Hi Jonas, we sell servo drives to builders of packaging and handling machines, and we want our own AC servo motor to go with them: keyed shaft, oil seal, encoder and holding brake. It will be made for us under our name, about 10,000 a year. Many ride on moving slides, so keep it under 7.5 kg, with a rotor inertia below 3.5 kg cm² including the brake.

It's 1.5 kW at 3000 rpm, with 14.3 N m for short peaks and 5000 rpm at the top. Our drive gives 200 V, 9.4 A continuous and 28 A peak. The air can reach 40 °C. The shaft takes 490 N across it, halfway along, and 196 N along it either way; the bearings should last 10,000 hours like that at 3000 rpm. With the power off the brake must hold 7.8 N m, and it must release on 24 V even when that sags by 10%. The encoder runs on 5 V and reports 10,000 counts a turn over RS-485 at 2.5 Mbit/s. We need IP65 with the plugs in, except at the shaft, where gearbox oil stands against the motor.

It has to drop into existing machines: 100 mm square flange, 95 h7 pilot 3 mm high, four 9 mm holes on a 115 mm circle, M8 socket screws from behind, and a 19 h6 shaft standing out 55 mm with a 6 mm key. The cables have MIL-DTL-5015 size 20 plugs, insert 20-18 for power and brake and 20-29 for the encoder. Stay within 230 mm behind the mounting face, and keep the body inside the 100 mm square. The connectors may rise to 115 mm above the axis. The maker is a motor works. Dedicated tooling is fine, but they have nobody for hand winding or for shimming motors to fit.

## Design

**What the drive leaves us**

1500 W at 3000 rpm is 1500 / 314 = 4.77 N m. With 9.4 A that asks for 0.51 N m per ampere, and 14.3 N m at 28 A asks for the same. More turns would give more torque per ampere, but also more back voltage at 5000 rpm, where the drive has only 200 V. The winding has to fit between those two limits.

**Order along the shaft**

From the front come flange and bearing, stator, brake, rear bearing and encoder. The brake could sit behind the rear bearing. That would cut the bearing span from 137 mm to about 102 mm and raise the front bearing's load from 635 to about 685 N. An 84 mm brake would also outgrow the 80 mm encoder cover. Between winding and rear bearing it shares the frame's bore.

**A slim rotor**

Torque grows with diameter squared times length, inertia with the fourth power of diameter. At equal torque, a rotor of 54 mm instead of 49 would bring the total inertia to about 3.55 kg cm², over the limit. So the rotor is 49 mm over its glass wrap and 64 mm long, and totals about 3.1.

Eight poles face twelve teeth, so cogging repeats every 15°. The magnets lie in two rows set 7.5° apart, half that period. They sit on two sintered cores, which are pressed and then reamed. Brass rings at both ends serve for balancing.

**Winding from outside**

A one-piece stator has to be wound through its slot mouths, and the needle needs a free lane between the coils. Here the coils fill the slots up to their liners. So the teeth and the yoke are separate stampings of 0.5 mm M400-50A, 128 of each. Machine-wound PPS bobbins slide onto the teeth, and the warm yoke is shrunk over tapered tenons.

Each bobbin holds 29 turns of 1.06 mm wire, and four coils in series make a phase. A four-layer board joins the coil ends, so nobody wires them by hand. The estimate for the warm winding is 5.3 N m at 9.4 A and 14.6 N m at 28 A, with 182 V of back voltage at 5000 rpm.

**Getting the heat out**

At rated current the copper gives off about 3 × 9.4² × 0.55 Ω = 145 W. The frame is extruded 6063 with fins along its sides. A die-cast barrel 141.5 mm deep, drawn from one end at 1.5°, would need 3.7 mm of draft a side, nearly the whole 4 mm wall.

The bore is 0.16 mm tight on the stator. Aluminium outgrows steel by 11.6 millionths per kelvin, so the grip is lost after 0.16 / (92 × 11.6e-6) = 150 K, at 170 °C. The frame should run near 110 °C. Two 3 mm dowels lock the stator as well.

Bare metal at 110 °C burns a hand at a touch, and fins can't cure that at this power and size. So a yellow hot-surface sign sits on the frame between label and pedestal, and the motor's manual must tell machine builders to guard it wherever a hand can reach.

**Shaft loads and growth**

The front bearing carries 490 × 177.5 / 137 = 635 N across. Along the shaft it carries up to 196 N plus 95 N from the wave washer at the rear. Together that counts as about 880 N, and a 6204 with 12.7 kN lasts some 16,700 hours at 3000 rpm. The slimmer 6004 would reach about 7,500.

A retainer plate clamps the 6204 in the flange, and the 6203 at the rear slides in its seat as the frame grows. At the closed end of the keyway the C45 shaft, taken as a 15.5 mm round, sees about 41 MPa from 490 N and 14.3 N m together. The circlip groove ahead of the front bearing, 19 mm across its floor, sees about 30 MPa but is a sharper notch. Even with notch factors of 5 in bending and 3 in torsion both stay under 160 MPa; C45 endures about 200.

**A brake that closes by itself**

Nine springs of 60 N press an armature, a lined disc and an end plate together. Two faces at a mean radius of 28.3 mm hold 2 × 540 × 0.0283 × 0.4 = 12.2 N m. The required 7.8 N m needs a friction of only 0.26.

There is no shimming. Three spacers are faced to 8.5 mm, against 3.8 mm of armature and 4.5 mm of lined disc, which leaves a gap of 0.2 mm. The lining is moulded through the disc and faced as one piece with it. The coil takes 0.81 A. Hot and at 21.6 V it should pull 930 N against the springs' 540.

**Half a millimetre over the sensor**

The glass disc runs 0.5 mm from its sensor, while growth and end play can move the shaft by 0.35 mm. A disc fixed straight to the motor's shaft would use up most of the gap. So the encoder has its own two bearings and a hollow spindle on the shaft's stub. A leaf spring of 301 stainless stops the housing from turning. At 16 N/mm, the 0.35 mm loads the small bearings with about 6 N.

**Connectors, water and oil**

The power receptacle's solder cups reach 14 mm below its flange, but only 8 mm lie between the brake and the top of the frame. A die-cast pedestal makes the room. The encoder's receptacle sits on the rear cover.

Phase leads run from the connection board along a channel in the brake and up through a grommet. Earth goes to a lug on the frame. Five encoder leads end in a plug, with a loop so that the cover comes off while still connected.

O-rings seal both ends of the frame. Nitrile gaskets are squeezed from 1.5 to 1.15 mm against metal stops, so screw torque doesn't set the squeeze. The shaft seal's sprung lip faces the gearbox.

**Tooling**

At 10,000 a year dies pay off. Flange, bracket, cover, pedestal and encoder housing are die-cast in A380, with stock only on the faces that fit or seal, and plates and laminations are stamped. The brake body, turned from bar, needs no die. Bearings, seals, magnets, receptacles and screws are bought.

**Closing it up**

1. The wound stator is shrunk into the frame and pinned.
2. The rotor goes in from the front with its flange.
3. Bracket, rear bearing and brake follow as one unit, with the brake held open by 24 V. The coned nose of the brake's hub finds the disc.
4. Pedestal and power receptacle are wired.
5. The encoder is slid on and swung up to 6° each way until it matches the winding's voltage.
6. Cover, oil seal, key, label and hot-surface sign finish it.

For service, the encoder comes out once the cover is off.

**Check against the brief**

- **Rated torque and speed:** to be tested. The peak has only 2% in hand. If it falls short, 2 mm more stack adds 3%, at 188 V.
- **40 °C air:** to be tested. The winding should reach about 145 °C; its wire is class F, 155 °C. So are the slot liners, which part the coils from earthed steel. They are cut from a 0.2 mm laminate of aramid paper and polyester film. Plain PET film costs less, but is normally kept to 130 °C, 15 K too little. The connection board's FR4 has the same limit, and needs a class F grade. There is no temperature sensor in the winding, so the drive has to judge overload from the current; the buyer must confirm that it can.
- **Shaft loads and bearing life:** fatigue life is met, 16,700 hours against 10,000; the grease's life at this heat must still be worked out.
- **Inertia and mass:** met, 3.1 of 3.5 kg cm² and 6.5 of 7.5 kg.
- **Brake:** 7.8 N m needs a friction above 0.26, still to be measured; release at 21.6 V is to be tested. At a worn gap of 0.3 mm the pull falls to an estimated 610 N. A new gap can be 0.26 mm, so the wear allowed must be worked out. The disc's teeth let a held shaft rock by about 1°.
- **Encoder:** 2500 lines give 10,000 counts. Sensor chip and RS-485 circuit aren't in the model yet; they must be designed before the link is tested.
- **Envelope:** met. It is 207 of 230 mm behind the face with the gasket's edge, 103 of 115 mm above the axis, and the body is 100 mm square under a label and a sign 0.1 mm thick.
- **Mounting and plugs:** met, with the brief's flange, pilot, holes, shaft, key and inserts. M8 socket heads clear the frame by 0.5 mm, but washers don't fit.
- **IP65 and gearbox oil:** to be tested, above all at the two dowel holes, which the label covers. Nitrile is normally kept to 100 °C, so gaskets, O-rings and shaft seal must become FKM; the MS3102A receptacles need a sealed class.
- **No hand winding, no shims:** met.

design.py (build123d, millimetres) builds the pieces and their assembly, and ends with product, the parts list, where each made piece names the folder of its shop programs. Its other words: bodies: what moves as one, the first standing still; joins: how the copies of a body hold; joints: a tree, each at 0 in the pose drawn; after: joints that move first; flexible: thin and springy; stops: copies that meet at the end of a range; springs: their two ends; cables: drawn only; order: each copy with the way it comes from, and how far; show: about six seconds of the product at work; stands: false if it is held, hung or bolted down; mounted: what a wall, door or bench holds; in_place: wound, tied or threaded where it sits; carries: the load of its use; yearly: how many are made in a year; spec: the ratings, loads, sizes and flows of such a product; drives: what moves each axis; tools: tool points with their payload. Part 1 of 3:

FILE: design.py
"""AC servo motor: 1.5 kW, 3000 rpm, 100 mm flange, with oil seal, holding brake and optical encoder.

The shaft lies along y and the mounting face is y = 0. Pieces round the shaft are built along their own z,
which points to the rear, with their y upward. Names that end in _Y are places along the shaft.
"""

from functools import cache
from math import atan2, cos, degrees, hypot, radians, sin, tan

from build123d import *


SIDE = 100
HALF = SIDE / 2
AXIS_HEIGHT = HALF
LENGTH = 205
LEAD_IN = 0.5
DRAFT, CORE_DRAFT, CAST_FILLET = 1.5, 3, 0.7
PITCH = {2: 0.4, 3: 0.5, 4: 0.7}
CLEARANCE = {2: 2.4, 3: 3.4, 4: 4.5}
GASKET, GASKET_FREE = 1.15, 1.5  # fitted against metal stops, and as cut; sheet that is 0.2 thin is still squeezed
DOWEL_D, DOWEL_GRIP = 3, 0.01  # ISO 2338 m6, in reamed holes

# Front flange: bolt circle and pilot of IEC 60072 F115, pilot h7, holes for M8
FLANGE_T, FLANGE_CORNERS = 10, 135
PILOT_D, PILOT_H = 94.98, 3
BOLT_CIRCLE, BOLT_HOLE = 115, 9
RECESS_RIM_R, RECESS_BOSS_R, RECESS_FLOOR, RECESS_SLOPE = 44, 21, 0.5, 15
RIB_W, RIB_H = 4.5, 2.5
TIE_X, TIE_Z = 29, 46  # the screws that tie flange and bracket to the frame
TIE_POCKET_W, TIE_POCKET_DEPTH = 9.5, 5.2
TIE_SCREW, TIE_TAP_DEPTH = 16, 13
SEAL_D, SEAL_W, SEAL_Y = 35, 6, -2.5
SPIGOT_H, SPIGOT_WALL = 5, 3.3
CORD, RING_GROOVE_W, RING_GROOVE_DEPTH, RING_LAND = 1.5, 2.1, 1.15, 1.3  # O-rings on the spigots
WEB_BACK, SEAL_LIP_D, RELIEF_D, FRONT_HUB_D, STAY_W = 4.5, 31, 41, 55, 3
RETAINER_D, RETAINER_BORE, RETAINER_T, RETAINER_R, RETAINER_BOSS = 68, 42, 2, 29, 6.5
RETAINER_TAP_DEPTH = 7
CORING_R, CORING_W, CORING_ARC, CORING_DEPTH = 48.6, 3, (22, 49), 5  # pockets that thin the corners from behind
CORING_PINS, CORING_PIN_D = ((44.7, 30.5), (18.5, 45.3)), 4.5

# Bearings: bore, outside, width, top of the inner ring, bore of the outer ring
FRONT_BEARING, FRONT_BEARING_Y = (20, 47, 14, 28.6, 39.5), 6
REAR_BEARING, REAR_BEARING_Y = (17, 40, 12, 24.4, 33.5), 144
ENCODER_BEARING = (12, 18, 4, 13.8, 16.6)
BEARING_GRIP, GLUE_GAP = 0.01, 0.02  # the shaft's seats are k5; the encoder's bearings are bonded under preload
NIP, FLOAT_PLAY = 0.1, 0.02  # the front bearing stands proud for its retainer; the rear one slides in a G7 seat
FRONT_SEAT_D, REAR_SEAT_D = FRONT_BEARING[0] + BEARING_GRIP, REAR_BEARING[0] + BEARING_GRIP
WAVE_D, WAVE_BORE, WAVE_T, WAVE_ROOM, WAVE_SQUEEZE = 39.5, 33.5, 0.5, 2, 0.2
WAVE_FREE = 3.5

# Frame
FRAME_END_Y = 151.5
FRAME_L = FRAME_END_Y - FLANGE_T
SHOULDER, CORNER_R, CORNER_BLEND = 33, 50.5, 4  # the reliefs clear the heads of M8 socket screws
BAND, FIN_GAP, FIN_T, FIN_GAPS, FIN_ROOT_R = 24, 5.5, 1.5, 3, 50
TOP_GROOVE_X, TOP_GROOVE_W, TOP_GROOVE_DEPTH = 24.8, 2.5, 3.5
EDGE_R = 0.5
STATOR_SEAT, REAR_SEAT, SPIGOT_PLAY = 92, 91, 0.07
WINDOW_D, WINDOW_Y, GROMMET_WALL, GROMMET_D, GROMMET_L = 15, 132.5, 1, 19, 4.5  # way for the leads
EARTH_X, EARTH_Y, EARTH_WASHER_T = -2.5, 117.8, 0.8
LAND_DEPTH, LAND_MARGIN = 0.3, 0.5  # the milled seat of the pedestal's gasket
LABEL_W, LABEL_L, LABEL_T, LABEL_Y = 36, 50, 0.1, 52
SIGN_W, SIGN_Y = 20, 87.5  # the hot-surface sign, between label and pedestal

# Rear bracket
BRACKET_T, BRACKET_EDGE_R = 6, 2
COVER_SEAT_D, COVER_SEAT = 80, 4.5  # the recess for the cover and the plate left under it
REAR_HUB_D, REAR_HUB_FRONT, REAR_HUB_WALL, REAR_HUB_HOLE = 48, 7.5, 3, 22
PAD_H, PAD_W, HUB_FOOT, HUB_PLAY = 5.5, 8, 0.8, 0.04
BRAKE_SCREW_R, BRAKE_SCREW_TURN, BRAKE_SCREW, BRAKE_TAP_DEPTH = 29, 0, 14, 5.1
BRAKE_PIN_R, BRAKE_PIN_L, BRAKE_PIN_OUT, BRAKE_PIN_HOLE = 27.5, 10, 3, 3.2  # the dowel that clocks the brake
COVER_SCREW_R, COVER_SCREW_TURN, COVER_TAP_DEPTH = 32.5, 30, 6.5
MOUNT_SCREW_R, MOUNT_TURN = 31.5, 60  # where the encoder's leaf spring is screwed on

# Receptacles: MIL-DTL-5015 shell size 20, thread 1 1/4-18 UNEF
POWER_Y, POWER_TOP, SIGNAL_Y, SIGNAL_TOP = 129, 103, 186.5, 84
SHELL_FLANGE, SHELL_FLANGE_T, SHELL_HOLES, SHELL_H = 38, 3, 29.4, 22
SHELL_D, SHELL_PITCH, SHELL_TURNS, SHELL_BORE = 31.75, 25.4 / 18, 11, 27.4
SHELL_BACK_D, SHELL_BACK_L, INSERT_D, INSERT_TOP, CUP_END = 27.5, 9, 24.5, 4, -14
THICK_PIN, THICK_TIP, THICK_STEP = 2.4, 18.5, 6.8
THIN_PIN, THIN_TIP, THIN_STEP, THIN_ROW = 1.6, 16.5, 4.9, 6.5
OUTER_PINS_R, INNER_PINS_R = 8.5, 4.2
SHELL_GASKET, SHELL_GASKET_HOLE = 41, 29
SHELL_SCREW, SHELL_TAP_DEPTH, SHELL_STOP_D = 10, 8, 5.2

# Power pedestal
PEDESTAL_H = POWER_TOP - SHELL_H - HALF + LAND_DEPTH - 2 * GASKET
PEDESTAL_W, PEDESTAL_FRONT, PEDESTAL_REAR, PEDESTAL_R = 42, 30, 21, 2.5
PEDESTAL_L, PEDESTAL_MIDDLE = PEDESTAL_FRONT + PEDESTAL_REAR, (PEDESTAL_REAR - PEDESTAL_FRONT) / 2
PEDESTAL_KNEE, PEDESTAL_TOP_FRONT = 5.5, 20
CREASE_FOOT, CREASE_TOP_Y, CREASE_DEPTH = (2, 12), 5.5, 0.4
ROOM_W, ROOM_BOSS_R, PEDESTAL_FLOOR = 34.5, 4, 3
FLOOR_HOLE_W, FLOOR_HOLE_L, FLOOR_HOLE_Y, FLOOR_HOLE_R = 15, 26.5, -2.75, 3.5
FOOT_SCREW_X, FOOT_SCREW_Y, FOOT_W, FOOT_L, GASKET_RIM = 13, 5.5, 6.4, 18, 3.5
NOSE_POCKET_W, NOSE_POCKET_L, NOSE_POCKET_Y, NOSE_POCKET_H = 23, 6.5, -23, 11
CORNER_CORE_AT, CORNER_CORE_D, CORNER_CORE_L, CORNER_CORE_H = 16, 4.6, 4, 19.5

# Encoder cover
COVER_Y = FRAME_END_Y + COVER_SEAT + GASKET
COVER_L = LENGTH - COVER_Y
COVER_D, COVER_DRAFT, COVER_EDGE_R = 79.6, 1, 1.5
TOWER_W, TOWER_FRONT = 41, 160.5 - COVER_Y
TOWER_TOP = SIGNAL_TOP - SHELL_H - GASKET
COVER_WALL, PILLAR_W, PILLAR_SEAT, PILLAR_BORE, STOP_D = 3, 10, 18.6, 6.4, 6.6
TOWER_ROOM, TOWER_POCKET_W, TOWER_POCKET_DEPTH = 32, 29, 7.5

# Shaft: 19 h6, with a keyway P9 to DIN 6885
SHAFT_D, SHAFT_OUT, SHAFT_STEP_Y, CENTRE_HOLE = 19, 55, -3, 4
KEY_W, KEY_L, KEYWAY_W, KEYWAY_L, KEYWAY_DEPTH = 6, 42, 5.96, 45, 3.5
KEY_COUNTERSINK = 3.8
SHAFT_TURN = -6
COLLAR_D, CORE_SEAT_D, IDLE_D, HUB_SEAT_D, NECK_D, STUB_D = 26, 24.05, 23.8, 22, 21.5, 5.98
CLIP_T, CLIP_GROOVE_W, CLIP_GROOVE_DEPTH = 1.2, 1.3, 0.5  # DIN 471
STUB_END_Y, FLAT_DEPTH, FLAT_L = 172, 0.5, 9

# Rotor: eight poles in two rows
POLES, ROW_OFFSET = 8, 7.5
CORE_D, CORE_BORE, CORE_RIB_W, CORE_RIB_H = 41, 24, 1.6, 0.8
MAGNET_T, MAGNET_EDGE, MAGNET_PLAY, WRAP_T = 3.8, 1.5, 0.1, 0.2
BALANCE_D, BALANCE_T, BALANCE_HOLES, BALANCE_HOLE, BALANCE_HOLE_R = 46, 3, 12, 4, 17.5

# Stator: twelve teeth
TEETH, TOOTH_TURN = 12, 15
SHEET, SHEETS, STACK_Y = 0.5, 128, 32
STACK = SHEET * SHEETS
STACK_END_Y = STACK_Y + STACK
SHRINK_FIT, STATOR_BORE, BRIDGE = 0.16, 50, 0.5  # the frame would let go at 170 C, and runs at 110
STATOR_D = STATOR_SEAT + SHRINK_FIT
LOCK_X, LOCK_FLOOR, LOCK_PIN_L, LOCK_PLAY = 12, 43, 6, 0.1  # two dowels under the label: one in the yoke's notch, one ahead of the stack
LOCK_HOLE = 2.98  # reamed under size, so that the warm frame still grips its dowels
LOCK_POINTS = [(-LOCK_X, STACK_Y + STACK / 2), (LOCK_X, STACK_Y - (DOWEL_D + LOCK_PLAY) / 2)]
TOOTH_W, SHOE_R, SHOE_W, SHOE_BACK, YOKE_IN = 7.5, 25.3, 9.5, 26.7, 40.5
TENON_NECK, TENON_END, TENON_L, TENON_GRIP, WELD_GROOVE = 5, 3, 1.5, 0.015, 2
BOBBIN_PLAY, BOBBIN_END_PLAY, BOBBIN_LEAD_IN = 0.2, 0.4, 0.4  # a side; the stack is built to its height within 0.25
BOBBIN_WALL, BOBBIN_END_WALL, BOBBIN_R, BOBBIN_DRAFT = 0.95, 1.3, 1.7, 0.6
CHEEK_T, INNER_CHEEK_OVER, OUTER_CHEEK_OVER = 0.95, 5, 8
LINER_T, LINER_L, LINER_PLAY = 0.2, 76, 0.1
TURNS, WIRE_D, TAIL_U, TAIL_V = 29, 1.06, 28.6, 3.5
LINK_BOARD_D, LINK_BOARD_BORE, LINK_BOARD_T, TAIL_HOLE = 89, 52, 2, 1.3
LINK_BOARD_Y = STACK_END_Y + OUTER_CHEEK_OVER
LEAD_PAD_R, LEAD_PAD_STEP, LEAD_HOLE = 40.5, 9.6, 1.8  # the pads stay 3.5 from the frame

# Brake: closed by springs, opened by 24 V
BRAKE_D, BRAKE_BORE, BRAKE_L, BRAKE_PILOT_DEPTH = 84, 33, 24, 3
HUB_ROOM_DEPTH = 10.5
BRAKE_BACK_Y = FRAME_END_Y - PAD_H
BRAKE_FACE_Y = BRAKE_BACK_Y - BRAKE_L
COIL_GROOVE_IN, COIL_GROOVE_OUT, COIL_GROOVE_DEPTH, POTTING_T = 25.5, 33.5, 16, 0.3
BRAKE_RING_R, BRAKE_PLACES, SPACER_TURN = 37.5, 12, 45
BRAKE_LEAD_HOLE, BRAKE_LEAD_MOUTH, BRAKE_LEAD_DEPTH, BRAKE_LEAD_D, BRAKE_LEAD_X = 4, 5, 11.5, 1.4, 0.8
CHANNEL_W, CHANNEL_MOUTH, CHANNEL_FLOOR, CHANNEL_L, CHANNEL_R = 10.5, 17, 38, 16, 3.5  # the leads' way along the top of the brake
SPRING_D, SPRING_WIRE, SPRING_COILS, SPRING_FITTED, SPRING_FREE, SPRING_HOLE = 5.5, 1, 12, 18, 24.5, 6
BRAKE_GAP, ARMATURE_D, ARMATURE_T, END_PLATE_T, PLATE_BORE = 0.2, 84, 3.8, 2.8, 39.5
DISC_D, DISC_T, DISC_HOLES, DISC_HOLE, DISC_HOLE_R = 67.5, 1.5, 8, 5, 28
LINING_D, LINING_T, LINING_BORE = 66, 1.5, 46
LINED_T = DISC_T + 2 * LINING_T
SPACER_D, SPACER_BORE, SPACER_PLAY, SPACER_TAP_DEPTH = 6, 3.3, 0.4, 6
ARMATURE_Y = BRAKE_FACE_Y - BRAKE_GAP - ARMATURE_T
DISC_Y = ARMATURE_Y - LINING_T - DISC_T
END_PLATE_Y = DISC_Y - LINING_T - END_PLATE_T
SPACER_L = BRAKE_FACE_Y - END_PLATE_Y - END_PLATE_T
HUB_Y, HUB_L, HUB_KEY_L, HUB_NOSE_D = 113, 17, 10, 31
SPLINES, SPLINE_ROOT_D, SPLINE_TIP_D, SPLINE_ROOT_W, SPLINE_TIP_W, SPLINE_PLAY = 24, 34, 38, 3.1, 1.6, 0.15

# Encoder: 2500 lines; it rides on the shaft's stub, on its own bearings, and a leaf spring keeps it from turning
HOUSING_Y, HOUSING_D, HOUSING_T = 183, 52, 4  # the face that carries the optics
HOUSING_BOSS_D, HOUSING_BOSS_L, ENCODER_SEAT_L = 24, 13, 12
BEARING_SPACER_D, BEARING_SPACER_BORE, BEARING_SPACER_L = 17.9, 16, ENCODER_SEAT_L - 2 * ENCODER_BEARING[2]
LEAF_Y, LEAF_T, LEAF_R, LEAF_W, LEAF_BEND_R = 169, 0.3, 21, 4, 1.2
LEG_R, LEG_W, LEG_L, LEG_TIP_R, TRIM = 25.4, 14, LEAF_Y - FRAME_END_Y - COVER_SEAT, 35, 6  # TRIM: degrees each way, in the slots of the feet
POST_D, POST_L, POST_TAP_DEPTH = 7, HOUSING_Y - LEAF_Y - LEAF_T, 6.5
SPINDLE_Y, SPINDLE_BORE, SPINDLE_BORE_L = 160, 6, 14
SET_SCREW, SET_SCREW_Y, SET_SCREW_TURNS = 3, 165.5, (0, 120)
DISC_SEAT_Y = 185.4  # the disc runs 0.5 over the sensor chip
CODE_DISC_D, CODE_DISC_BORE, CODE_DISC_T, TRACK_R = 33, 8, 1, 14.5
RING_D, RING_WALL, RING_H, RING_SCREW_R, RING_SCREW_TURN, RING_BOSS_D = 50, 1.5, 10.5, 22, 30, 5
PEG_D, PEG_L, PEG_R, PEG_TURN, RING_DRAFT = 1.5, 2, 24.25, 165, 0.6
SHELF_W, LAMP_TUBE_D, LAMP_TUBE_L, LAMP_PLAY = 10, 8.4, 5.5, 0.4
DETECTOR_IN, DETECTOR_OUT, DETECTOR_T, DETECTOR_PLAY = 9.5, 23, 1, 0.5
DETECTOR_SCREW_R, DETECTOR_SCREW_SPAN, BOARD_HOLE = 19.5, 150, 2.7  # both boards shift 0.35 each way on their screws
COPPER_ROOM_AT, COPPER_ROOM_L, COPPER_ROOM_W, COPPER_ROOM_DEPTH = (3, 16), 20, 10, 1  # under the detector board
MAIN_BOARD_Y, MAIN_BOARD_T = HOUSING_Y + RING_H, 1.6
HEADER_R, HEADER_TURN, HEADER_PITCH, HEADER_HOLE, HEADER_PIN, HEADER_TAIL = 19.7, 58, 1.27, 0.65, 0.4, 0.8
LAMP_D, LAMP_RIM_D, LAMP_L, LAMP_PITCH, LAMP_HOLE = 4.7, 5.4, 6, 2.54, 0.9  # TO-46 with a lens
SOCKET_UP, SOCKET_PITCH, SOCKET_WAYS, SOCKET_HOLE = -3, 2, 5, 0.8  # Molex Micro-Latch
LOOP_CENTRE, LOOP_RISE = (8.2, 11), 3.4


def polar(r, angle):
    return r * cos(radians(angle)), r * sin(radians(angle))


def circle_of(r, count, start=0):
    return [polar(r, start + 360 * k / count) for k in range(count)]


def corners(x, y):
    return [(x, y), (-x, y), (-x, -y), (x, -y)]


def lean(height, angle=DRAFT):
    return height * tan(radians(angle))


TIE_POINTS = corners(TIE_X, TIE_Z)
BOLT_POINTS = circle_of(BOLT_CIRCLE / 2, 4, 45)
RETAINER_POINTS = circle_of(RETAINER_R, 4)
SHELL_POINTS = corners(SHELL_HOLES / 2, SHELL_HOLES / 2)
FOOT_POINTS = corners(FOOT_SCREW_X, FOOT_SCREW_Y)
BRAKE_SCREW_POINTS = circle_of(BRAKE_SCREW_R, 3, BRAKE_SCREW_TURN)
COVER_SCREW_POINTS = circle_of(COVER_SCREW_R, 3, COVER_SCREW_TURN)
BRAKE_PIN_POINT = polar(BRAKE_PIN_R, COVER_SCREW_TURN - 120)
MOUNT_POINTS = circle_of(MOUNT_SCREW_R, 3, MOUNT_TURN)
POST_POINTS = circle_of(LEAF_R, 3, MOUNT_TURN - 60)
SPACER_POINTS = circle_of(BRAKE_RING_R, BRAKE_PLACES, SPACER_TURN)[::4]
SPRING_POINTS = [p for k, p in enumerate(circle_of(BRAKE_RING_R, BRAKE_PLACES, SPACER_TURN)) if k % 4]
RING_SCREW_POINTS = circle_of(RING_SCREW_R, 3, RING_SCREW_TURN)
PEG_POINTS = circle_of(PEG_R, 2, PEG_TURN)
DETECTOR_SCREW_POINTS = [polar(DETECTOR_SCREW_R, 90 + side * DETECTOR_SCREW_SPAN / 2) for side in (-1, 1)]
TOOTH_ANGLES = [TOOTH_TURN + 360 * k / TEETH for k in range(TEETH)]
TAIL_R, TAIL_SPREAD = hypot(TAIL_U, TAIL_V), degrees(atan2(TAIL_V, TAIL_U))
TAIL_POINTS = [polar(TAIL_R, a + side * TAIL_SPREAD) for a in TOOTH_ANGLES for side in (-1, 1)]
LEAD_ANGLES = [90 + k * LEAD_PAD_STEP for k in (-1, 0, 1)]
HEADER_PLACE = Rot(0, 0, HEADER_TURN) * Pos(HEADER_R, 0)
HEADER_PINS = [((row - 0.5) * HEADER_PITCH, (2 - k) * HEADER_PITCH) for k in range(5) for row in (0, 1)]
HEADER_POINTS = [tuple((HEADER_PLACE * Pos(*p)).position)[:2] for p in HEADER_PINS]
LAMP_POINTS = [(side * LAMP_PITCH / 2, TRACK_R) for side in (-1, 1)]
SOCKET_POINTS = [((k - 2) * SOCKET_PITCH, SOCKET_UP) for k in range(SOCKET_WAYS)]
THICK_PINS = {name: (k * THICK_STEP, 0) for k, name in enumerate("FIB", -1)}
THIN_PINS = {name: (k * THIN_STEP, row * THIN_ROW) for row, names in ((1, "GHA"), (-1, "EDC")) for k, name in enumerate(names, -1)}
SIGNAL_PINS = dict(zip("ALKJHGFEDCBMSRPNT", circle_of(OUTER_PINS_R, 11, 90) + circle_of(INNER_PINS_R, 5, 90) + [(0, 0)]))
ON_BASE = (Align.CENTER, Align.CENTER, Align.MIN)
ON_TOP = (Align.CENTER, Align.CENTER, Align.MAX)


# Sketches and cutters that several pieces share

def section(*points, blend=(), radius=0):
    """Half of a round piece, as (radius, z); the corners listed under blend are rounded."""
    with BuildSketch(Plane.XZ) as half:
        Polygon(*points, align=None)
        if blend:
            fillet([half.vertices().sort_by_distance((*points[k], 0))[0] for k in blend], radius)
    return half.sketch


def ring(outer, inner):
    with BuildSketch() as face:
        Circle(outer / 2)
        Circle(inner / 2, mode=Mode.SUBTRACT)
    return face.sketch


def drilled(d, depth):
    """A blind hole with the drill's point, downward from z = 0."""
    with BuildPart() as hole:
        revolve(section((0, 0), (d / 2, 0), (d / 2, -depth), (0, -depth - lean(d / 2, 20))), Axis.Z)
    return hole.part


def tapped(d, depth):
    """A blind metric thread, drilled two pitches deeper."""
    with BuildPart() as hole:
        Cylinder(d / 2, depth, align=ON_TOP)
        add(drilled(d - PITCH[d], depth + 2 * PITCH[d]))
    return hole.part


def chamfered_bore(d, length):
    """Each chamfer ends in a land, so that a powder punch can form it."""
    mouth = [(0, 0), (d / 2 + LEAD_IN + 0.2, 0), (d / 2 + 0.2, LEAD_IN), (d / 2, LEAD_IN)]
    with BuildPart() as bore:
        revolve(section(*mouth, *[(r, length - z) for r, z in mouth[::-1]]), Axis.Z)
    return bore.part


def spigot(d, way, root):
    """The outside of a spigot with its O-ring groove, from its root to its tip."""
    r, floor = (d - SPIGOT_PLAY) / 2, d / 2 - RING_GROOVE_DEPTH
    steps = [(r, 0), (r, RING_LAND), (floor, RING_LAND), (floor, RING_LAND + RING_GROOVE_W), (r, RING_LAND + RING_GROOVE_W),
             (r, SPIGOT_H - LEAD_IN), (r - LEAD_IN, SPIGOT_H)]
    return [(x, root + way * z) for x, z in steps]


def spokes(start, end, width, count, turn, z):
    """Round-ended ribs that run outward, at height z."""
    with BuildSketch(Plane.XY.offset(z)) as ribs:
        with PolarLocations((start + end) / 2, count, turn):
            SlotCenterToCenter(end - start, width)
    return ribs.sketch


def roots(builder):
    """The sharp inside corners that the last feature has left."""
    return builder.edges(Select.NEW).filter_by(lambda edge: edge.is_interior)


def body_outline(edge):
    """The square with its corners relieved for the mounting bolts."""
    with BuildSketch() as outline:
        Rectangle(SIDE, 2 * SHOULDER)
        Rectangle(2 * SHOULDER, SIDE)
        Circle(CORNER_R)
        Rectangle(SIDE, SIDE, mode=Mode.INTERSECT)
        fillet([v for v in outline.vertices() if max(abs(v.X), abs(v.Y)) < HALF - 1], CORNER_BLEND)
        fillet([v for v in outline.vertices() if abs(abs(v.X) + abs(v.Y) - HALF - SHOULDER) < 0.01], edge)
    return outline.sketch


def shell_room(width):
    """The hollow under a receptacle, with a boss for each of its screws."""
    with BuildSketch() as room:
        Rectangle(width, width)
        with Locations(*corners(SHELL_HOLES / 2 + ROOM_BOSS_R, SHELL_HOLES / 2 + ROOM_BOSS_R)):
            RectangleRounded(4 * ROOM_BOSS_R, 4 * ROOM_BOSS_R, ROOM_BOSS_R, mode=Mode.SUBTRACT)
        fillet([v for v in room.vertices() if max(abs(v.X), abs(v.Y)) > width / 2 - 0.01], 1.2)
    return room.sketch


def shell_stops():
    """Four bare collars on which a receptacle is screwed down solid: they earth its shell and set the gasket's squeeze."""
    with BuildPart() as collars:
        with Locations(*SHELL_POINTS):
            Cylinder(SHELL_STOP_D / 2, GASKET, align=ON_BASE)
    return collars.part


def lead_channel(width):
    with BuildSketch() as channel:
        with Locations((0, CHANNEL_FLOOR)):
            RectangleRounded(width, 4 * CHANNEL_R, CHANNEL_R, align=(Align.CENTER, Align.MIN))
    return channel.sketch


def spline_outline(play):
    """The teeth by which the hub drives the brake disc."""
    root, tip = SPLINE_ROOT_D / 2 + 2 * play, SPLINE_TIP_D / 2 + 2 * play
    wide, narrow = degrees((SPLINE_ROOT_W / 2 + play / 4) / root), degrees((SPLINE_TIP_W / 2 + play / 4) / tip)
    tooth = [(root, -wide), (tip, -narrow), (tip, narrow), (root, wide)]
    with BuildSketch() as teeth:
        Polygon(*[polar(r, 360 * k / SPLINES + a) for k in range(SPLINES) for r, a in tooth], align=None)
        fillet(teeth.vertices(), 0.4)
    return teeth.sketch


# Housing

@cache
def flange_coring():
    with BuildPart() as pockets:
        with BuildSketch(Plane.XY.offset(FLANGE_T)):
            SlotArc(Edge.make_circle(CORING_R, start_angle=CORING_ARC[0], end_angle=CORING_ARC[1]), CORING_W)
            with Locations(*CORING_PINS):
                Circle(CORING_PIN_D / 2)
        extrude(amount=CORING_DEPTH, dir=(0, 0, -1), taper=CORE_DRAFT)
        fillet(pockets.edges().group_by(Axis.Z)[0], CAST_FILLET)
        mirror(about=Plane.XZ)
        mirror(about=Plane.YZ)
    return pockets.part


@cache
def make_front_flange():
    seat, hub_end = FRONT_BEARING[1] / 2, FRONT_BEARING_Y + FRONT_BEARING[2] - NIP
    pocket_r, pocket_end = STATOR_SEAT / 2 - SPIGOT_WALL, FLANGE_T + SPIGOT_H
    slope = lean(PILOT_H + RECESS_FLOOR, RECESS_SLOPE)
    with BuildPart() as flange:
        with BuildSketch(Plane.XY.offset(FLANGE_T)):
            Rectangle(SIDE, SIDE)
            Circle(FLANGE_CORNERS / 2 + lean(FLANGE_T), mode=Mode.INTERSECT)
        extrude(amount=-FLANGE_T, taper=DRAFT)
        revolve(section((0, -PILOT_H), (PILOT_D / 2 - 0.3, -PILOT_H), (PILOT_D / 2, 0.3 - PILOT_H), (PILOT_D / 2, 0), (0, 0)), Axis.Z)
        # recess between pilot and seal boss, with four ribs
        revolve(section((RECESS_BOSS_R, -PILOT_H), (RECESS_RIM_R, -PILOT_H), (RECESS_RIM_R - slope, RECESS_FLOOR),
                        (RECESS_BOSS_R + slope, RECESS_FLOOR), blend=(2, 3), radius=1.5), Axis.Z, mode=Mode.SUBTRACT)
        for turn in (45, 135):
            with BuildSketch(Plane.XZ.rotated((0, 0, turn))) as rib:
                foot = RIB_W / 2 + lean(RIB_H + 1, RECESS_SLOPE)
                Polygon((-foot, RECESS_FLOOR + 1), (-RIB_W / 2, RECESS_FLOOR - RIB_H), (RIB_W / 2, RECESS_FLOOR - RIB_H), (foot, RECESS_FLOOR + 1), align=None)
                fillet(rib.vertices().group_by(Axis.Y)[0], 1)
            extrude(amount=RECESS_RIM_R + 1, both=True)
            fillet(roots(flange), CAST_FILLET)
        # pockets for the tie screws, open to the edge
        with BuildSketch():
            with Locations(*corners(TIE_X, TIE_Z + TIE_POCKET_W / 2)):
                SlotCenterToCenter(TIE_POCKET_W, TIE_POCKET_W, rotation=90)
        extrude(amount=TIE_POCKET_DEPTH, taper=CORE_DRAFT, mode=Mode.SUBTRACT)
        # spigot, bearing hub, bosses for the retainer and their stays
        revolve(section((0, FLANGE_T), *spigot(STATOR_SEAT, 1, FLANGE_T), (0, pocket_end)), Axis.Z)
        revolve(section((0, WEB_BACK), (pocket_r - lean(pocket_end - WEB_BACK, CORE_DRAFT), WEB_BACK), (pocket_r, pocket_end), (0, pocket_end),
                        blend=(1,), radius=1.5), Axis.Z, mode=Mode.SUBTRACT)
        hub_foot = FRONT_HUB_D / 2 + lean(hub_end - WEB_BACK, CORE_DRAFT)
        revolve(section((0, WEB_BACK - 1), (hub_foot + 2, WEB_BACK - 1), (hub_foot + 2, WEB_BACK), (hub_foot, WEB_BACK),
                        (FRONT_HUB_D / 2, hub_end), (0, hub_end), blend=(3,), radius=1.5), Axis.Z)
        extrude(spokes(seat, RETAINER_R, RETAINER_BOSS, 4, 0, hub_end), WEB_BACK - 1 - hub_end, taper=-DRAFT)
        fillet(roots(flange), CAST_FILLET)
        extrude(spokes(seat, pocket_r, STAY_W, 4, 45, FLANGE_T), WEB_BACK - 1 - FLANGE_T, taper=-CORE_DRAFT)
        fillet(roots(flange), CAST_FILLET)
        add(flange_coring(), mode=Mode.SUBTRACT)
        # seats of seal and bearing
        seal_back, relief = SEAL_Y + SEAL_W, FRONT_BEARING_Y - 1
        revolve(section((0, -PILOT_H), (SEAL_D / 2 + LEAD_IN, -PILOT_H), (SEAL_D / 2, LEAD_IN - PILOT_H), (SEAL_D / 2, seal_back),
                        (SEAL_LIP_D / 2, seal_back), (SEAL_LIP_D / 2, relief), (RELIEF_D / 2, relief), (RELIEF_D / 2, FRONT_BEARING_Y),
                        (seat, FRONT_BEARING_Y), (seat, hub_end - LEAD_IN), (seat + LEAD_IN, hub_end), (0, hub_end)), Axis.Z, mode=Mode.SUBTRACT)
        with Locations(*BOLT_POINTS):
            Hole(BOLT_HOLE / 2)
        with Locations(*TIE_POINTS):
            Hole(CLEARANCE[4] / 2)
        with Locations(*[(*p, hub_end) for p in RETAINER_POINTS]):
            add(tapped(3, RETAINER_TAP_DEPTH), mode=Mode.SUBTRACT)
    return flange.part


@cache
def frame_profile():
    # the outside of the extrusion; its underside is like its top
    with BuildSketch() as gaps:
        for k in range(FIN_GAPS):
            with Locations(*corners(HALF, BAND / 2 + FIN_GAP / 2 + k * (FIN_GAP + FIN_T))):
                Rectangle(HALF, FIN_GAP)
        Circle(FIN_ROOT_R, mode=Mode.SUBTRACT)
    with BuildSketch() as profile:
        add(body_outline(EDGE_R))
        add(gaps.sketch, mode=Mode.SUBTRACT)
        fillet([v for v in profile.vertices() if abs(v.X) > SHOULDER and BAND / 2 - 0.01 < abs(v.Y) < SHOULDER - FIN_T + 0.01], EDGE_R)
        with Locations(*corners(TOP_GROOVE_X, HALF)):
            SlotOverall(2 * TOP_GROOVE_DEPTH, TOP_GROOVE_W, rotation=90, mode=Mode.SUBTRACT)
        fillet([v for v in profile.vertices() if abs(v.Y) > HALF - 0.01 and abs(abs(v.X) - TOP_GROOVE_X) < TOP_GROOVE_W], EDGE_R)
    return profile.sketch


@cache
def make_frame():
    front, rear, step = STATOR_SEAT / 2, REAR_SEAT / 2, STACK_END_Y - FLANGE_T
    top = Plane((0, HALF, -FLANGE_T), x_dir=(-1, 0, 0), z_dir=(0, 1, 0))
    with BuildPart() as frame:
        extrude(frame_profile(), FRAME_L)
        # the stator stops on the step in the bore
        revolve(section((0, 0), (front + LEAD_IN, 0), (front, 1), (front, step), (rear, step), (rear, FRAME_L - 1), (rear + LEAD_IN, FRAME_L),
                        (0, FRAME_L)), Axis.Z, mode=Mode.SUBTRACT)
        for end in (Plane.XY.offset(FRAME_L), Plane.XY.reverse()):
            with Locations(end), Locations(*TIE_POINTS):
                add(tapped(4, TIE_TAP_DEPTH), mode=Mode.SUBTRACT)
        # the gasket's seat, window and threads under the pedestal, and the holes for the stator's dowels
        with BuildSketch(top):
            with Locations((0, POWER_Y + PEDESTAL_MIDDLE)):
                RectangleRounded(PEDESTAL_W + 2 * LAND_MARGIN, PEDESTAL_L + 2 * LAND_MARGIN, PEDESTAL_R + LAND_MARGIN)
        extrude(amount=-LAND_DEPTH, mode=Mode.SUBTRACT)
        with BuildSketch(top):
            with Locations(*LOCK_POINTS):
                Circle(LOCK_HOLE / 2)
            with Locations((0, WINDOW_Y)):
                Circle(WINDOW_D / 2)
            with Locations((0, POWER_Y)), Locations(*FOOT_POINTS):
                Circle(3 / 2)
            with Locations((EARTH_X, EARTH_Y)):
                Circle(4 / 2)
        extrude(amount=-FLANGE_T, mode=Mode.SUBTRACT)
    return frame.part


BORE_FLOOR = REAR_BEARING_Y + REAR_BEARING[2] + WAVE_ROOM - FRAME_END_Y
REAR_HUB_END = BORE_FLOOR + REAR_HUB_WALL


@cache
def make_rear_bracket():
    seat, hub, inside = (REAR_BEARING[1] + FLOAT_PLAY) / 2, (REAR_HUB_D - HUB_PLAY) / 2, REAR_SEAT / 2 - SPIGOT_WALL
    foot = hub + HUB_FOOT
    with BuildPart() as bracket:
        extrude(body_outline(BRACKET_EDGE_R), BRACKET_T, taper=DRAFT)
        # spigot, recess, bearing hub and pads
        revolve(section((inside - 2, 1), (inside + 2, 1), (inside + 2, 0), *spigot(REAR_SEAT, -1, 0), (inside, -SPIGOT_H),
                        (inside - lean(SPIGOT_H, CORE_DRAFT), 0), (inside - 2, 0), blend=(11,), radius=1), Axis.Z)
        with Locations((0, 0, COVER_SEAT)):
            Cylinder(COVER_SEAT_D / 2, BRACKET_T, align=ON_BASE, mode=Mode.SUBTRACT)
        revolve(section((0, -REAR_HUB_FRONT), (hub - LEAD_IN, -REAR_HUB_FRONT), (hub, LEAD_IN - REAR_HUB_FRONT), (hub, -PAD_H), (foot, -PAD_H),
                        (foot + lean(PAD_H, CORE_DRAFT), 0), (foot + 3, 0), (foot + 3, 1), (foot, 1), (foot, COVER_SEAT + LEAD_IN),
                        (foot - lean(REAR_HUB_END - COVER_SEAT, CORE_DRAFT), REAR_HUB_END), (0, REAR_HUB_END), blend=(5, 10), radius=1.5), Axis.Z)
        for r, width, turn in ((BRAKE_SCREW_R, PAD_W, BRAKE_SCREW_TURN), (COVER_SCREW_R, PAD_W - 1, COVER_SCREW_TURN)):
            extrude(spokes(hub, r, width, 3, turn, -PAD_H), PAD_H + 1, taper=-CORE_DRAFT)
            fillet(roots(bracket).filter_by(lambda edge: edge.center().Z > 0.1 - PAD_H), CAST_FILLET)
        revolve(section((0, -REAR_HUB_FRONT), (seat + LEAD_IN, -REAR_HUB_FRONT), (seat, LEAD_IN - REAR_HUB_FRONT), (seat, BORE_FLOOR),
                        (REAR_HUB_HOLE / 2, BORE_FLOOR), (REAR_HUB_HOLE / 2, REAR_HUB_END), (0, REAR_HUB_END)), Axis.Z, mode=Mode.SUBTRACT)
        with Locations(*TIE_POINTS, *BRAKE_SCREW_POINTS):
            Hole(CLEARANCE[4] / 2)
        with Locations(*MOUNT_POINTS):
            Hole(3 / 2)
        # the dowel's hole is blind, as the cover's gasket seals behind it
        with Locations(Location((*BRAKE_PIN_POINT, -PAD_H), (180, 0, 0))):
            add(drilled(DOWEL_D, BRAKE_PIN_L - BRAKE_PIN_OUT + 1), mode=Mode.SUBTRACT)
        with Locations(*[(*p, COVER_SEAT) for p in COVER_SCREW_POINTS]):
            add(tapped(3, COVER_TAP_DEPTH), mode=Mode.SUBTRACT)
    return bracket.part


TOWER_PLANE = Plane((0, TOWER_TOP, SIGNAL_Y - COVER_Y), x_dir=(-1, 0, 0), z_dir=(0, 1, 0))


@cache
def cover_room():
    # the inside of the cover, with a pillar for each of its screws
    r, depth = COVER_D / 2 - COVER_WALL, COVER_L - COVER_WALL
    with BuildPart() as room:
        revolve(section((0, 0), (r, 0), (r - lean(depth), depth), (0, depth), blend=(2,), radius=1.5), Axis.Z)
        extrude(spokes(COVER_SCREW_R, COVER_D / 2, PILLAR_W, 3, COVER_SCREW_TURN, 0), COVER_L, taper=-DRAFT, mode=Mode.SUBTRACT)
        fillet(room.edges(Select.NEW).filter_by(lambda edge: edge.center().Z > 1), CAST_FILLET)
    return room.part


@cache
def tower_room():
    with BuildPart() as room:
        extrude(TOWER_PLANE * shell_room(TOWER_ROOM), COVER_D / 2 - 2 * COVER_WALL - 2 - TOWER_TOP, taper=DRAFT)
    return room.part


@cache
def tower_pocket():
    # thins the tower's front, behind the power pedestal
    with BuildPart() as pocket:
        with BuildSketch(Plane.XY.offset(TOWER_FRONT)) as mouth:
            Rectangle(TOWER_POCKET_W, TOWER_TOP - COVER_WALL, align=(Align.CENTER, Align.MIN))
            Circle(COVER_D / 2 + 0.5, mode=Mode.SUBTRACT)
            fillet(mouth.vertices(), 1.5)
        extrude(amount=TOWER_POCKET_DEPTH, taper=CORE_DRAFT)
        fillet(pocket.faces().sort_by(Axis.Z)[-1].edges(), CAST_FILLET)
    return pocket.part


@cache
def make_encoder_cover():
    r, narrower = COVER_D / 2, lean(COVER_L - TOWER_FRONT, COVER_DRAFT)
    with BuildPart() as cover:
        revolve(section((0, 0), (r - lean(TOWER_FRONT, CORE_DRAFT), 0), (r, TOWER_FRONT), (r - narrower, COVER_L), (0, COVER_L), blend=(3,), radius=COVER_EDGE_R), Axis.Z)
        # the tower that carries the encoder's receptacle
        with BuildPart() as tower:
            with BuildSketch(Plane.XZ):
                Polygon((-TOWER_W / 2, TOWER_FRONT), (TOWER_W / 2, TOWER_FRONT), (TOWER_W / 2 - narrower, COVER_L), (narrower - TOWER_W / 2, COVER_L), align=None)
            extrude(amount=-TOWER_TOP)
            fillet(tower.edges().filter_by(Axis.Y).group_by(Axis.Z)[-1], COVER_EDGE_R)
        fillet(roots(cover).filter_by(lambda edge: edge.length > TOWER_W and edge.center().Z > TOWER_FRONT + 1), CAST_FILLET)
        add(cover_room(), mode=Mode.SUBTRACT)
        add(tower_room(), mode=Mode.SUBTRACT)
        add(tower_pocket(), mode=Mode.SUBTRACT)
        with Locations(TOWER_PLANE):
            add(shell_stops())
        with Locations(TOWER_PLANE.offset(GASKET)), Locations(*SHELL_POINTS):
            add(tapped(3, SHELL_TAP_DEPTH), mode=Mode.SUBTRACT)
        # three collars bear on the bracket and set the gasket's squeeze; the screws' ways are cored from both ends
        with Locations(*[(*p, -GASKET) for p in COVER_SCREW_POINTS]):
            Cylinder(STOP_D / 2, GASKET, align=ON_BASE)
            Cone(CLEARANCE[3] / 2 + lean(PILLAR_SEAT), CLEARANCE[3] / 2, PILLAR_SEAT + GASKET, align=ON_BASE, mode=Mode.SUBTRACT)
        with Locations(*[(*p, PILLAR_SEAT) for p in COVER_SCREW_POINTS]):
            Cone(PILLAR_BORE / 2, PILLAR_BORE / 2 + lean(COVER_L - PILLAR_SEAT), COVER_L - PILLAR_SEAT, align=ON_BASE, mode=Mode.SUBTRACT)
    return cover.part


def pedestal_outline(z, front):
    inset = lean(z)
    with BuildSketch(Plane.XY.offset(z)) as outline:
        with Locations((0, (PEDESTAL_REAR - inset - front) / 2)):
            RectangleRounded(PEDESTAL_W - 2 * inset, PEDESTAL_REAR - inset + front, PEDESTAL_R)
    return outline.sketch


@cache
def pedestal_room():
    with BuildPart() as room:
        extrude(Plane.XY.offset(PEDESTAL_H) * shell_room(ROOM_W), PEDESTAL_FLOOR - PEDESTAL_H, taper=DRAFT)
        fillet(room.edges().group_by(Axis.Z)[0], 0.6)
        with BuildSketch(Plane.XY.offset(PEDESTAL_FLOOR)):
            with Locations((0, FLOOR_HOLE_Y)):
                RectangleRounded(FLOOR_HOLE_W, FLOOR_HOLE_L, FLOOR_HOLE_R)
        extrude(amount=-PEDESTAL_FLOOR, taper=CORE_DRAFT)
    return room.part


@cache
def pedestal_coring():
    with BuildPart() as pockets:
        with BuildSketch():
            with Locations((0, NOSE_POCKET_Y)):
                RectangleRounded(NOSE_POCKET_W, NOSE_POCKET_L, 2)
        extrude(amount=NOSE_POCKET_H, taper=2 * CORE_DRAFT)
        fillet(pockets.faces().sort_by(Axis.Z)[-1].edges(), CAST_FILLET)
        with BuildSketch():
            for x in (-CORNER_CORE_AT, CORNER_CORE_AT):
                with Locations((x, CORNER_CORE_AT)):
                    Circle(CORNER_CORE_D / 2)
                with Locations((x, -CORNER_CORE_AT - CORNER_CORE_L / 2)):
                    SlotCenterToCenter(CORNER_CORE_L, CORNER_CORE_D, rotation=90)
        extrude(amount=CORNER_CORE_H, taper=2)
    return pockets.part


@cache
def make_pedestal():
    with BuildPart() as pedestal:
        loft([pedestal_outline(0, PEDESTAL_FRONT), pedestal_outline(PEDESTAL_KNEE, PEDESTAL_FRONT - lean(PEDESTAL_KNEE)),
              pedestal_outline(PEDESTAL_H, PEDESTAL_TOP_FRONT)], ruled=True)
        # ahead of a fine crease the sides lean in a little more
        crease_y, crease_z = CREASE_FOOT
        with BuildPart(mode=Mode.SUBTRACT):
            with BuildSketch(Plane.XZ):
                foot, top = PEDESTAL_W / 2 - lean(crease_z), PEDESTAL_W / 2 - lean(PEDESTAL_H) - CREASE_DEPTH
                Polygon((foot, crease_z), (PEDESTAL_W, crease_z), (PEDESTAL_W, PEDESTAL_H), (top, PEDESTAL_H), align=None)
                mirror(about=Plane.YZ)
            extrude(amount=PEDESTAL_FRONT, both=True)
            with BuildSketch(Plane.YZ):
                Polygon((-PEDESTAL_FRONT, crease_z), (crease_y, crease_z), (CREASE_TOP_Y, PEDESTAL_H), (-PEDESTAL_FRONT, PEDESTAL_H), align=None)
            extrude(amount=PEDESTAL_W, both=True, mode=Mode.INTERSECT)
        # hollow, floor and the pockets that thin nose and corners
        add(pedestal_room(), mode=Mode.SUBTRACT)
        add(pedestal_coring(), mode=Mode.SUBTRACT)
        # two feet take the screws' force to the frame and set the gasket's squeeze
        with GridLocations(2 * FOOT_SCREW_X, 0, 2, 1):
            Box(FOOT_W, FOOT_L, GASKET, align=ON_TOP)
        with Locations(*[(*p, PEDESTAL_FLOOR) for p in FOOT_POINTS]):
            Cylinder(CLEARANCE[3] / 2, PEDESTAL_FLOOR + GASKET, align=ON_TOP, mode=Mode.SUBTRACT)
        with Locations((0, 0, PEDESTAL_H)):
            add(shell_stops())
        with Locations(*[(*p, PEDESTAL_H + GASKET) for p in SHELL_POINTS]):
            add(tapped(3, SHELL_TAP_DEPTH), mode=Mode.SUBTRACT)
    return pedestal.part


@cache
def make_bearing_retainer():
    with BuildPart() as retainer:
        extrude(ring(RETAINER_D, RETAINER_BORE), RETAINER_T)
        with Locations(*RETAINER_POINTS):
            Hole(CLEARANCE[3] / 2)
    return retainer.part


@cache
def make_receptacle_gasket():
    with BuildPart() as gasket:
        with BuildSketch():
            RectangleRounded(SHELL_GASKET, SHELL_GASKET, 1)
            Circle(SHELL_GASKET_HOLE / 2, mode=Mode.SUBTRACT)
            with Locations(*SHELL_POINTS):
                Circle(SHELL_STOP_D / 2 + 0.1, mode=Mode.SUBTRACT)
        extrude(amount=GASKET_FREE)
    return gasket.part


@cache
def make_pedestal_gasket():
    with BuildPart() as gasket:
        with BuildSketch():
            add(pedestal_outline(0, PEDESTAL_FRONT))
            with Locations((0, PEDESTAL_MIDDLE)):
                RectangleRounded(PEDESTAL_W - 2 * GASKET_RIM, PEDESTAL_L - 2 * GASKET_RIM, 2, mode=Mode.SUBTRACT)
        extrude(amount=GASKET_FREE)
    return gasket.part


@cache
def make_cover_gasket():
    with BuildPart() as gasket:
        with BuildSketch():
            add(ring(COVER_D, COVER_D - 2 * COVER_WALL - 1))
            add(spokes(COVER_SCREW_R, COVER_D / 2, PILLAR_W + 1, 3, COVER_SCREW_TURN, 0))
            Circle(COVER_D / 2, mode=Mode.INTERSECT)
            with Locations(*COVER_SCREW_POINTS):
                Circle(STOP_D / 2 + 0.1, mode=Mode.SUBTRACT)
        extrude(amount=GASKET_FREE)
    return gasket.part


@cache
def make_label():
    with BuildPart() as label:
        with BuildSketch():
            RectangleRounded(LABEL_W, LABEL_L, 1)
        extrude(amount=LABEL_T)
    return label.part


@cache
def make_warning_sign():
    """A yellow triangle. Its black print, three waves of heat over a bar, is drawn as openings that show the black frame."""
    half = SIGN_W * sin(radians(60)) / 2
    wave = [(0.5 * sin(radians(30 * k)), 4.4 * k / 12 - 3.6) for k in range(13)]
    with BuildPart() as sign:
        with BuildSketch() as face:
            Polygon((-SIGN_W / 2, -half), (SIGN_W / 2, -half), (0, half), align=None)
            fillet(face.vertices(), 1)
            with Locations((0, -5.1)):
                Rectangle(10, 1, mode=Mode.SUBTRACT)
            with Locations((-2.4, 0), (0, 0), (2.4, 0)):
                Polygon(*[(x + 0.45, y) for x, y in wave], *[(x - 0.45, y) for x, y in wave[::-1]], align=None, mode=Mode.SUBTRACT)
        extrude(amount=LABEL_T)
    return sign.part


# Rotor

COLLAR_Y = FRONT_BEARING_Y + FRONT_BEARING[2]
CORE_SEAT_Y, CORE_SEAT_END_Y = STACK_Y - BALANCE_T, STACK_END_Y + BALANCE_T
HUB_END_Y = HUB_Y + HUB_L
NECK_Y = HUB_END_Y + CLIP_GROOVE_W + 2
STUB_Y = REAR_BEARING_Y + REAR_BEARING[2] + LEAD_IN
CLIP_GROOVES = [(FRONT_BEARING[0], FRONT_BEARING_Y - CLIP_GROOVE_W), (HUB_SEAT_D, HUB_END_Y)]
SHAFT_FRONT = [(SHAFT_D / 2 - LEAD_IN, -SHAFT_OUT), (SHAFT_D / 2, LEAD_IN - SHAFT_OUT), (SHAFT_D / 2, SHAFT_STEP_Y - 1), (FRONT_SEAT_D / 2, SHAFT_STEP_Y),
               (FRONT_SEAT_D / 2, COLLAR_Y), (COLLAR_D / 2, COLLAR_Y)]
SHAFT_REAR = [(COLLAR_D / 2, CORE_SEAT_Y), (CORE_SEAT_D / 2, CORE_SEAT_Y), (CORE_SEAT_D / 2, CORE_SEAT_END_Y), (IDLE_D / 2, CORE_SEAT_END_Y + 1),
              (IDLE_D / 2, HUB_Y), (HUB_SEAT_D / 2, HUB_Y), (HUB_SEAT_D / 2, NECK_Y - 1), (NECK_D / 2, NECK_Y), (NECK_D / 2, REAR_BEARING_Y),
              (REAR_SEAT_D / 2, REAR_BEARING_Y), (REAR_SEAT_D / 2, STUB_Y - LEAD_IN), (REAR_SEAT_D / 2 - LEAD_IN, STUB_Y),
              (STUB_D / 2, STUB_Y), (STUB_D / 2, STUB_END_Y - 0.3), (STUB_D / 2 - 0.3, STUB_END_Y)]
CENTRE_DEPTH = CENTRE_HOLE / 2 / tan(radians(30))
REAR_CENTRE_HOLE, CENTRE_PILOT, CENTRE_PILOT_L = 3, 1.6, 3.5


def key_plane(d):
    """The floor of a keyway in a shaft of that diameter."""
    return Plane((0, d / 2 - KEYWAY_DEPTH, 0), x_dir=(0, 0, 1), z_dir=(0, 1, 0))

@cache
def make_shaft():
    with BuildPart() as shaft:
        revolve(section((0, CENTRE_DEPTH - SHAFT_OUT), (CENTRE_HOLE / 2, -SHAFT_OUT), *SHAFT_FRONT, *SHAFT_REAR, (REAR_CENTRE_HOLE / 2, STUB_END_Y),
                        (0, STUB_END_Y - CENTRE_DEPTH * REAR_CENTRE_HOLE / CENTRE_HOLE)), Axis.Z)
        with Locations(Plane.XY.offset(STUB_END_Y), Plane.XY.offset(-SHAFT_OUT).reverse()):
            add(drilled(CENTRE_PILOT, CENTRE_PILOT_L), mode=Mode.SUBTRACT)
        for d, y in CLIP_GROOVES:
            extrude(Plane.XY.offset(y) * ring(COLLAR_D, d - 2 * CLIP_GROOVE_DEPTH), CLIP_GROOVE_W, mode=Mode.SUBTRACT)
        with BuildSketch(key_plane(SHAFT_D)):
            with Locations((-SHAFT_OUT, 0)):
                SlotOverall(2 * KEYWAY_L, KEYWAY_W)
        with BuildSketch(key_plane(HUB_SEAT_D)):
            with Locations((HUB_Y + HUB_L / 2, 0)):
                SlotOverall(HUB_KEY_L, KEYWAY_W)
        extrude(amount=KEY_W, mode=Mode.SUBTRACT)
        with Locations((0, STUB_D - FLAT_DEPTH, STUB_END_Y)):
            Box(STUB_D, STUB_D, FLAT_L, align=ON_TOP, mode=Mode.SUBTRACT)
    return shaft.part


@cache
def make_key():
    """Square at the shaft's end, with a lead-in for the hub, and round at the other; a screw in its thread lifts it out."""
    with BuildPart() as key:
        with BuildSketch() as plan:
            SlotOverall(2 * KEY_L, KEY_W)
            split(bisect_by=Plane.YZ)
            chamfer(plan.vertices().group_by(Axis.X)[0], LEAD_IN)
        extrude(amount=KEY_W)
        with BuildSketch(Plane.XZ):
            Polygon((0, KEY_W - LEAD_IN), (LEAD_IN, KEY_W), (0, KEY_W), align=None)
        extrude(amount=KEY_W, both=True, mode=Mode.SUBTRACT)
        with Locations((KEY_L / 2, 0, KEY_W)):
            CounterSinkHole(3 / 2, KEY_COUNTERSINK / 2, counter_sink_angle=90)
    return key.part


@cache
def core_outline():
    with BuildSketch() as outline:
        Circle(CORE_D / 2)
        with PolarLocations(CORE_D / 2, POLES, 180 / POLES):
            RectangleRounded(2 * CORE_RIB_H, CORE_RIB_W, 0.3)
    return outline.sketch


@cache
def make_rotor_core():
    with BuildPart() as core:
        extrude(core_outline(), STACK / 2)
        add(chamfered_bore(CORE_BORE, STACK / 2), mode=Mode.SUBTRACT)
    return core.part


@cache
def make_magnet():
    """A loaf: thickest in the middle, so that the field is nearly a sine."""
    r = CORE_D / 2
    inner, outer = (polar(at, 180 / POLES - degrees((CORE_RIB_W / 2 + MAGNET_PLAY) / at)) for at in (r, r + MAGNET_EDGE))
    with BuildPart() as magnet:
        with BuildSketch():
            with BuildLine():
                ThreePointArc(inner, (r, 0), (inner[0], -inner[1]))
                ThreePointArc(outer, (r + MAGNET_T, 0), (outer[0], -outer[1]))
                Line(inner, outer)
                Line((inner[0], -inner[1]), (outer[0], -outer[1]))
            make_face()
        extrude(amount=STACK / 2)
    return magnet.part


@cache
def make_magnet_wrap():
    with BuildPart() as wrap:
        extrude(ring(CORE_D + 2 * (MAGNET_T + WRAP_T), CORE_D + 2 * MAGNET_T), STACK)
    return wrap.part


@cache
def make_balance_ring():
    with BuildPart() as balance:
        extrude(ring(BALANCE_D, CORE_BORE), BALANCE_T)
        with PolarLocations(BALANCE_HOLE_R, BALANCE_HOLES):
            Hole(BALANCE_HOLE / 2)
    return balance.part


# Stator

def mirrored(points):
    return [(u, -v) for u, v in points] + points[::-1]


@cache
def make_tooth_lamination():
    # the twelve teeth hang together by thin bridges at the bore instead of being loose segments
    end = YOKE_IN + TENON_GRIP
    flank = [(SHOE_R - 2, SHOE_W / 2 - 0.5), (SHOE_R, SHOE_W / 2), (SHOE_BACK, TOOTH_W / 2), (end, TOOTH_W / 2),
             (end, TENON_NECK / 2), (end + TENON_L, TENON_END / 2)]
    with BuildPart() as lamination:
        with BuildSketch():
            Circle(STATOR_BORE / 2 + BRIDGE)
            with PolarLocations(0, TEETH):
                Polygon(*mirrored(flank), align=None)
            Circle(STATOR_BORE / 2, mode=Mode.SUBTRACT)
        extrude(amount=SHEET)
    return lamination.part


@cache
def make_yoke_lamination():
    """The stack is welded in the grooves behind the teeth. Warmed by 150 K, its tapered sockets clear the teeth by 0.03 and more."""
    socket = [(YOKE_IN - 1, TENON_NECK / 2), (YOKE_IN, TENON_NECK / 2), (YOKE_IN + TENON_L, TENON_END / 2)]
    with BuildPart() as lamination:
        with BuildSketch():
            Circle(STATOR_D / 2)
            RegularPolygon(YOKE_IN, TEETH, major_radius=False, rotation=180 / TEETH, mode=Mode.SUBTRACT)
            with PolarLocations(0, TEETH):
                Polygon(*mirrored(socket), align=None, mode=Mode.SUBTRACT)
            with PolarLocations(STATOR_D / 2, TEETH):
                Circle(WELD_GROOVE / 2, mode=Mode.SUBTRACT)
            # the notch clocks the stator in the frame, and takes its dowel
            with Locations(Rot(0, 0, -TOOTH_TURN) * Pos(LOCK_X, LOCK_FLOOR)):
                RectangleRounded(DOWEL_D + LOCK_PLAY, LOCK_PIN_L, 0.2, align=(Align.CENTER, Align.MIN), mode=Mode.SUBTRACT)
        extrude(amount=SHEET)
    return lamination.part


BOBBIN_IN, BOBBIN_OUT = SHOE_BACK, YOKE_IN - LINER_T - LINER_PLAY
PASSAGE_W, PASSAGE_L = TOOTH_W + 2 * BOBBIN_PLAY, STACK + 2 * BOBBIN_END_PLAY
PASSAGE_FLARE = 2 * lean(BOBBIN_OUT - BOBBIN_IN, BOBBIN_DRAFT)
TUBE_W, TUBE_L = PASSAGE_W + 2 * BOBBIN_WALL, PASSAGE_L + 2 * BOBBIN_END_WALL
SLOT_ANGLE = 180 / TEETH
SLOT_GAP = (LINER_T + LINER_PLAY / 2) / cos(radians(SLOT_ANGLE))


def slot_width(u):
    """How wide a bobbin or coil may be, inside its liner, at that distance from the axis."""
    return 2 * (lean(u, SLOT_ANGLE) - SLOT_GAP)


def passage_taper(start, end):
    """Each end is its distance from the axis, and how much wider the way for the tooth is there."""
    with BuildPart() as taper:
        for u, wider in (start, end):
            with BuildSketch(Plane.YZ.offset(u)):
                Rectangle(PASSAGE_W + wider, PASSAGE_L + wider)
        loft()
    return taper.part


@cache
def bobbin_mouth():
    return passage_taper((BOBBIN_IN, 2 * BOBBIN_LEAD_IN), (BOBBIN_IN + BOBBIN_LEAD_IN, 0))


@cache
def bobbin_passage():
    return passage_taper((BOBBIN_IN + BOBBIN_LEAD_IN, 0), (BOBBIN_OUT, PASSAGE_FLARE))


@cache
def make_bobbin():
    """x runs out along the tooth, from the motor's axis."""
    with BuildPart() as bobbin:
        with BuildSketch(Plane.YZ.offset(BOBBIN_IN)):
            RectangleRounded(TUBE_W, TUBE_L, BOBBIN_R)
        extrude(amount=BOBBIN_OUT - BOBBIN_IN)
        for face, way, over in ((BOBBIN_IN, 1, INNER_CHEEK_OVER), (BOBBIN_OUT, -1, OUTER_CHEEK_OVER)):
            half, end = slot_width(min(face, face + way * CHEEK_T)) / 2, STACK / 2 + over
            edge = face + way * (CHEEK_T - lean(half, BOBBIN_DRAFT))
            with BuildPart():
                with BuildSketch():
                    Polygon((face, -half), (edge, -half), (face + way * CHEEK_T, 0), (edge, half), (face, half), align=None)
                extrude(amount=end, both=True)
                with BuildSketch(Plane.YZ):
                    Polygon(*mirrored([(-half, end - 0.5), (-2.5, end), (2.5, end), (half, end - 0.5)]), align=None)
                extrude(amount=YOKE_IN, mode=Mode.INTERSECT)
        add(bobbin_mouth(), mode=Mode.SUBTRACT)
        add(bobbin_passage(), mode=Mode.SUBTRACT)
    return bobbin.part


def liner_window():
    with BuildSketch() as window:
        RectangleRounded(PASSAGE_W + PASSAGE_FLARE, PASSAGE_L + PASSAGE_FLARE, 0.5)
    return window.sketch


@cache
def make_slot_liner():
    """Lies behind the outer cheek and folds over both sides of the coil: one layer lies toward the yoke, with 6 of creepage round it, and two between phases."""
    tip, half = BOBBIN_IN, slot_width(BOBBIN_IN) / 2
    across, back = polar(LINER_T, 90 + SLOT_ANGLE), BOBBIN_OUT + LINER_T
    inside = [(tip, half), (BOBBIN_OUT, slot_width(BOBBIN_OUT) / 2)]
    outside = [(tip + across[0], half + across[1]), (back, slot_width(back) / 2 + LINER_T / cos(radians(SLOT_ANGLE)))]
    with BuildPart() as liner:
        with BuildSketch() as fold:
            Polygon(*mirrored(outside), *mirrored(inside)[::-1], align=None)
            fillet(fold.vertices().group_by(Axis.X)[-2], LINER_T)
            fillet(fold.vertices().group_by(Axis.X)[-1], 2 * LINER_T)
        extrude(amount=LINER_L / 2, both=True)
        extrude(Plane.YZ * liner_window(), YOKE_IN, mode=Mode.SUBTRACT)
    return liner.part


@cache
def make_coil():
    """Both ends rise through the connection board."""
    # wire of 1.157 over the enamel nests in layers of 10, 9, 7 and 3, with 0.1 left for its bow; it crosses over at the ends
    with BuildPart() as coil:
        for u in (BOBBIN_IN + CHEEK_T, BOBBIN_OUT - CHEEK_T):
            build = (slot_width(u) - TUBE_W) / 2
            with BuildSketch(Plane.YZ.offset(u)):
                RectangleRounded(TUBE_W + 2 * build, TUBE_L + 2 * build, BOBBIN_R + build)
        loft()
        with BuildSketch(Plane.YZ):
            RectangleRounded(TUBE_W, TUBE_L, BOBBIN_R)
        extrude(amount=YOKE_IN, mode=Mode.SUBTRACT)
        with Locations(*[(TAIL_U, side * TAIL_V, TUBE_L / 2 + 1) for side in (-1, 1)]):
            Cylinder(WIRE_D / 2, STACK / 2 + OUTER_CHEEK_OVER + LINK_BOARD_T - TUBE_L / 2 - 0.2, align=ON_BASE)
    return coil.part


@cache
def make_connection_board():
    with BuildPart() as board:
        extrude(ring(LINK_BOARD_D, LINK_BOARD_BORE), LINK_BOARD_T)
        with Locations(*TAIL_POINTS):
            Hole(TAIL_HOLE / 2)
        with Locations(*[polar(LEAD_PAD_R, a) for a in LEAD_ANGLES]):
            Hole(LEAD_HOLE / 2)
    return board.part
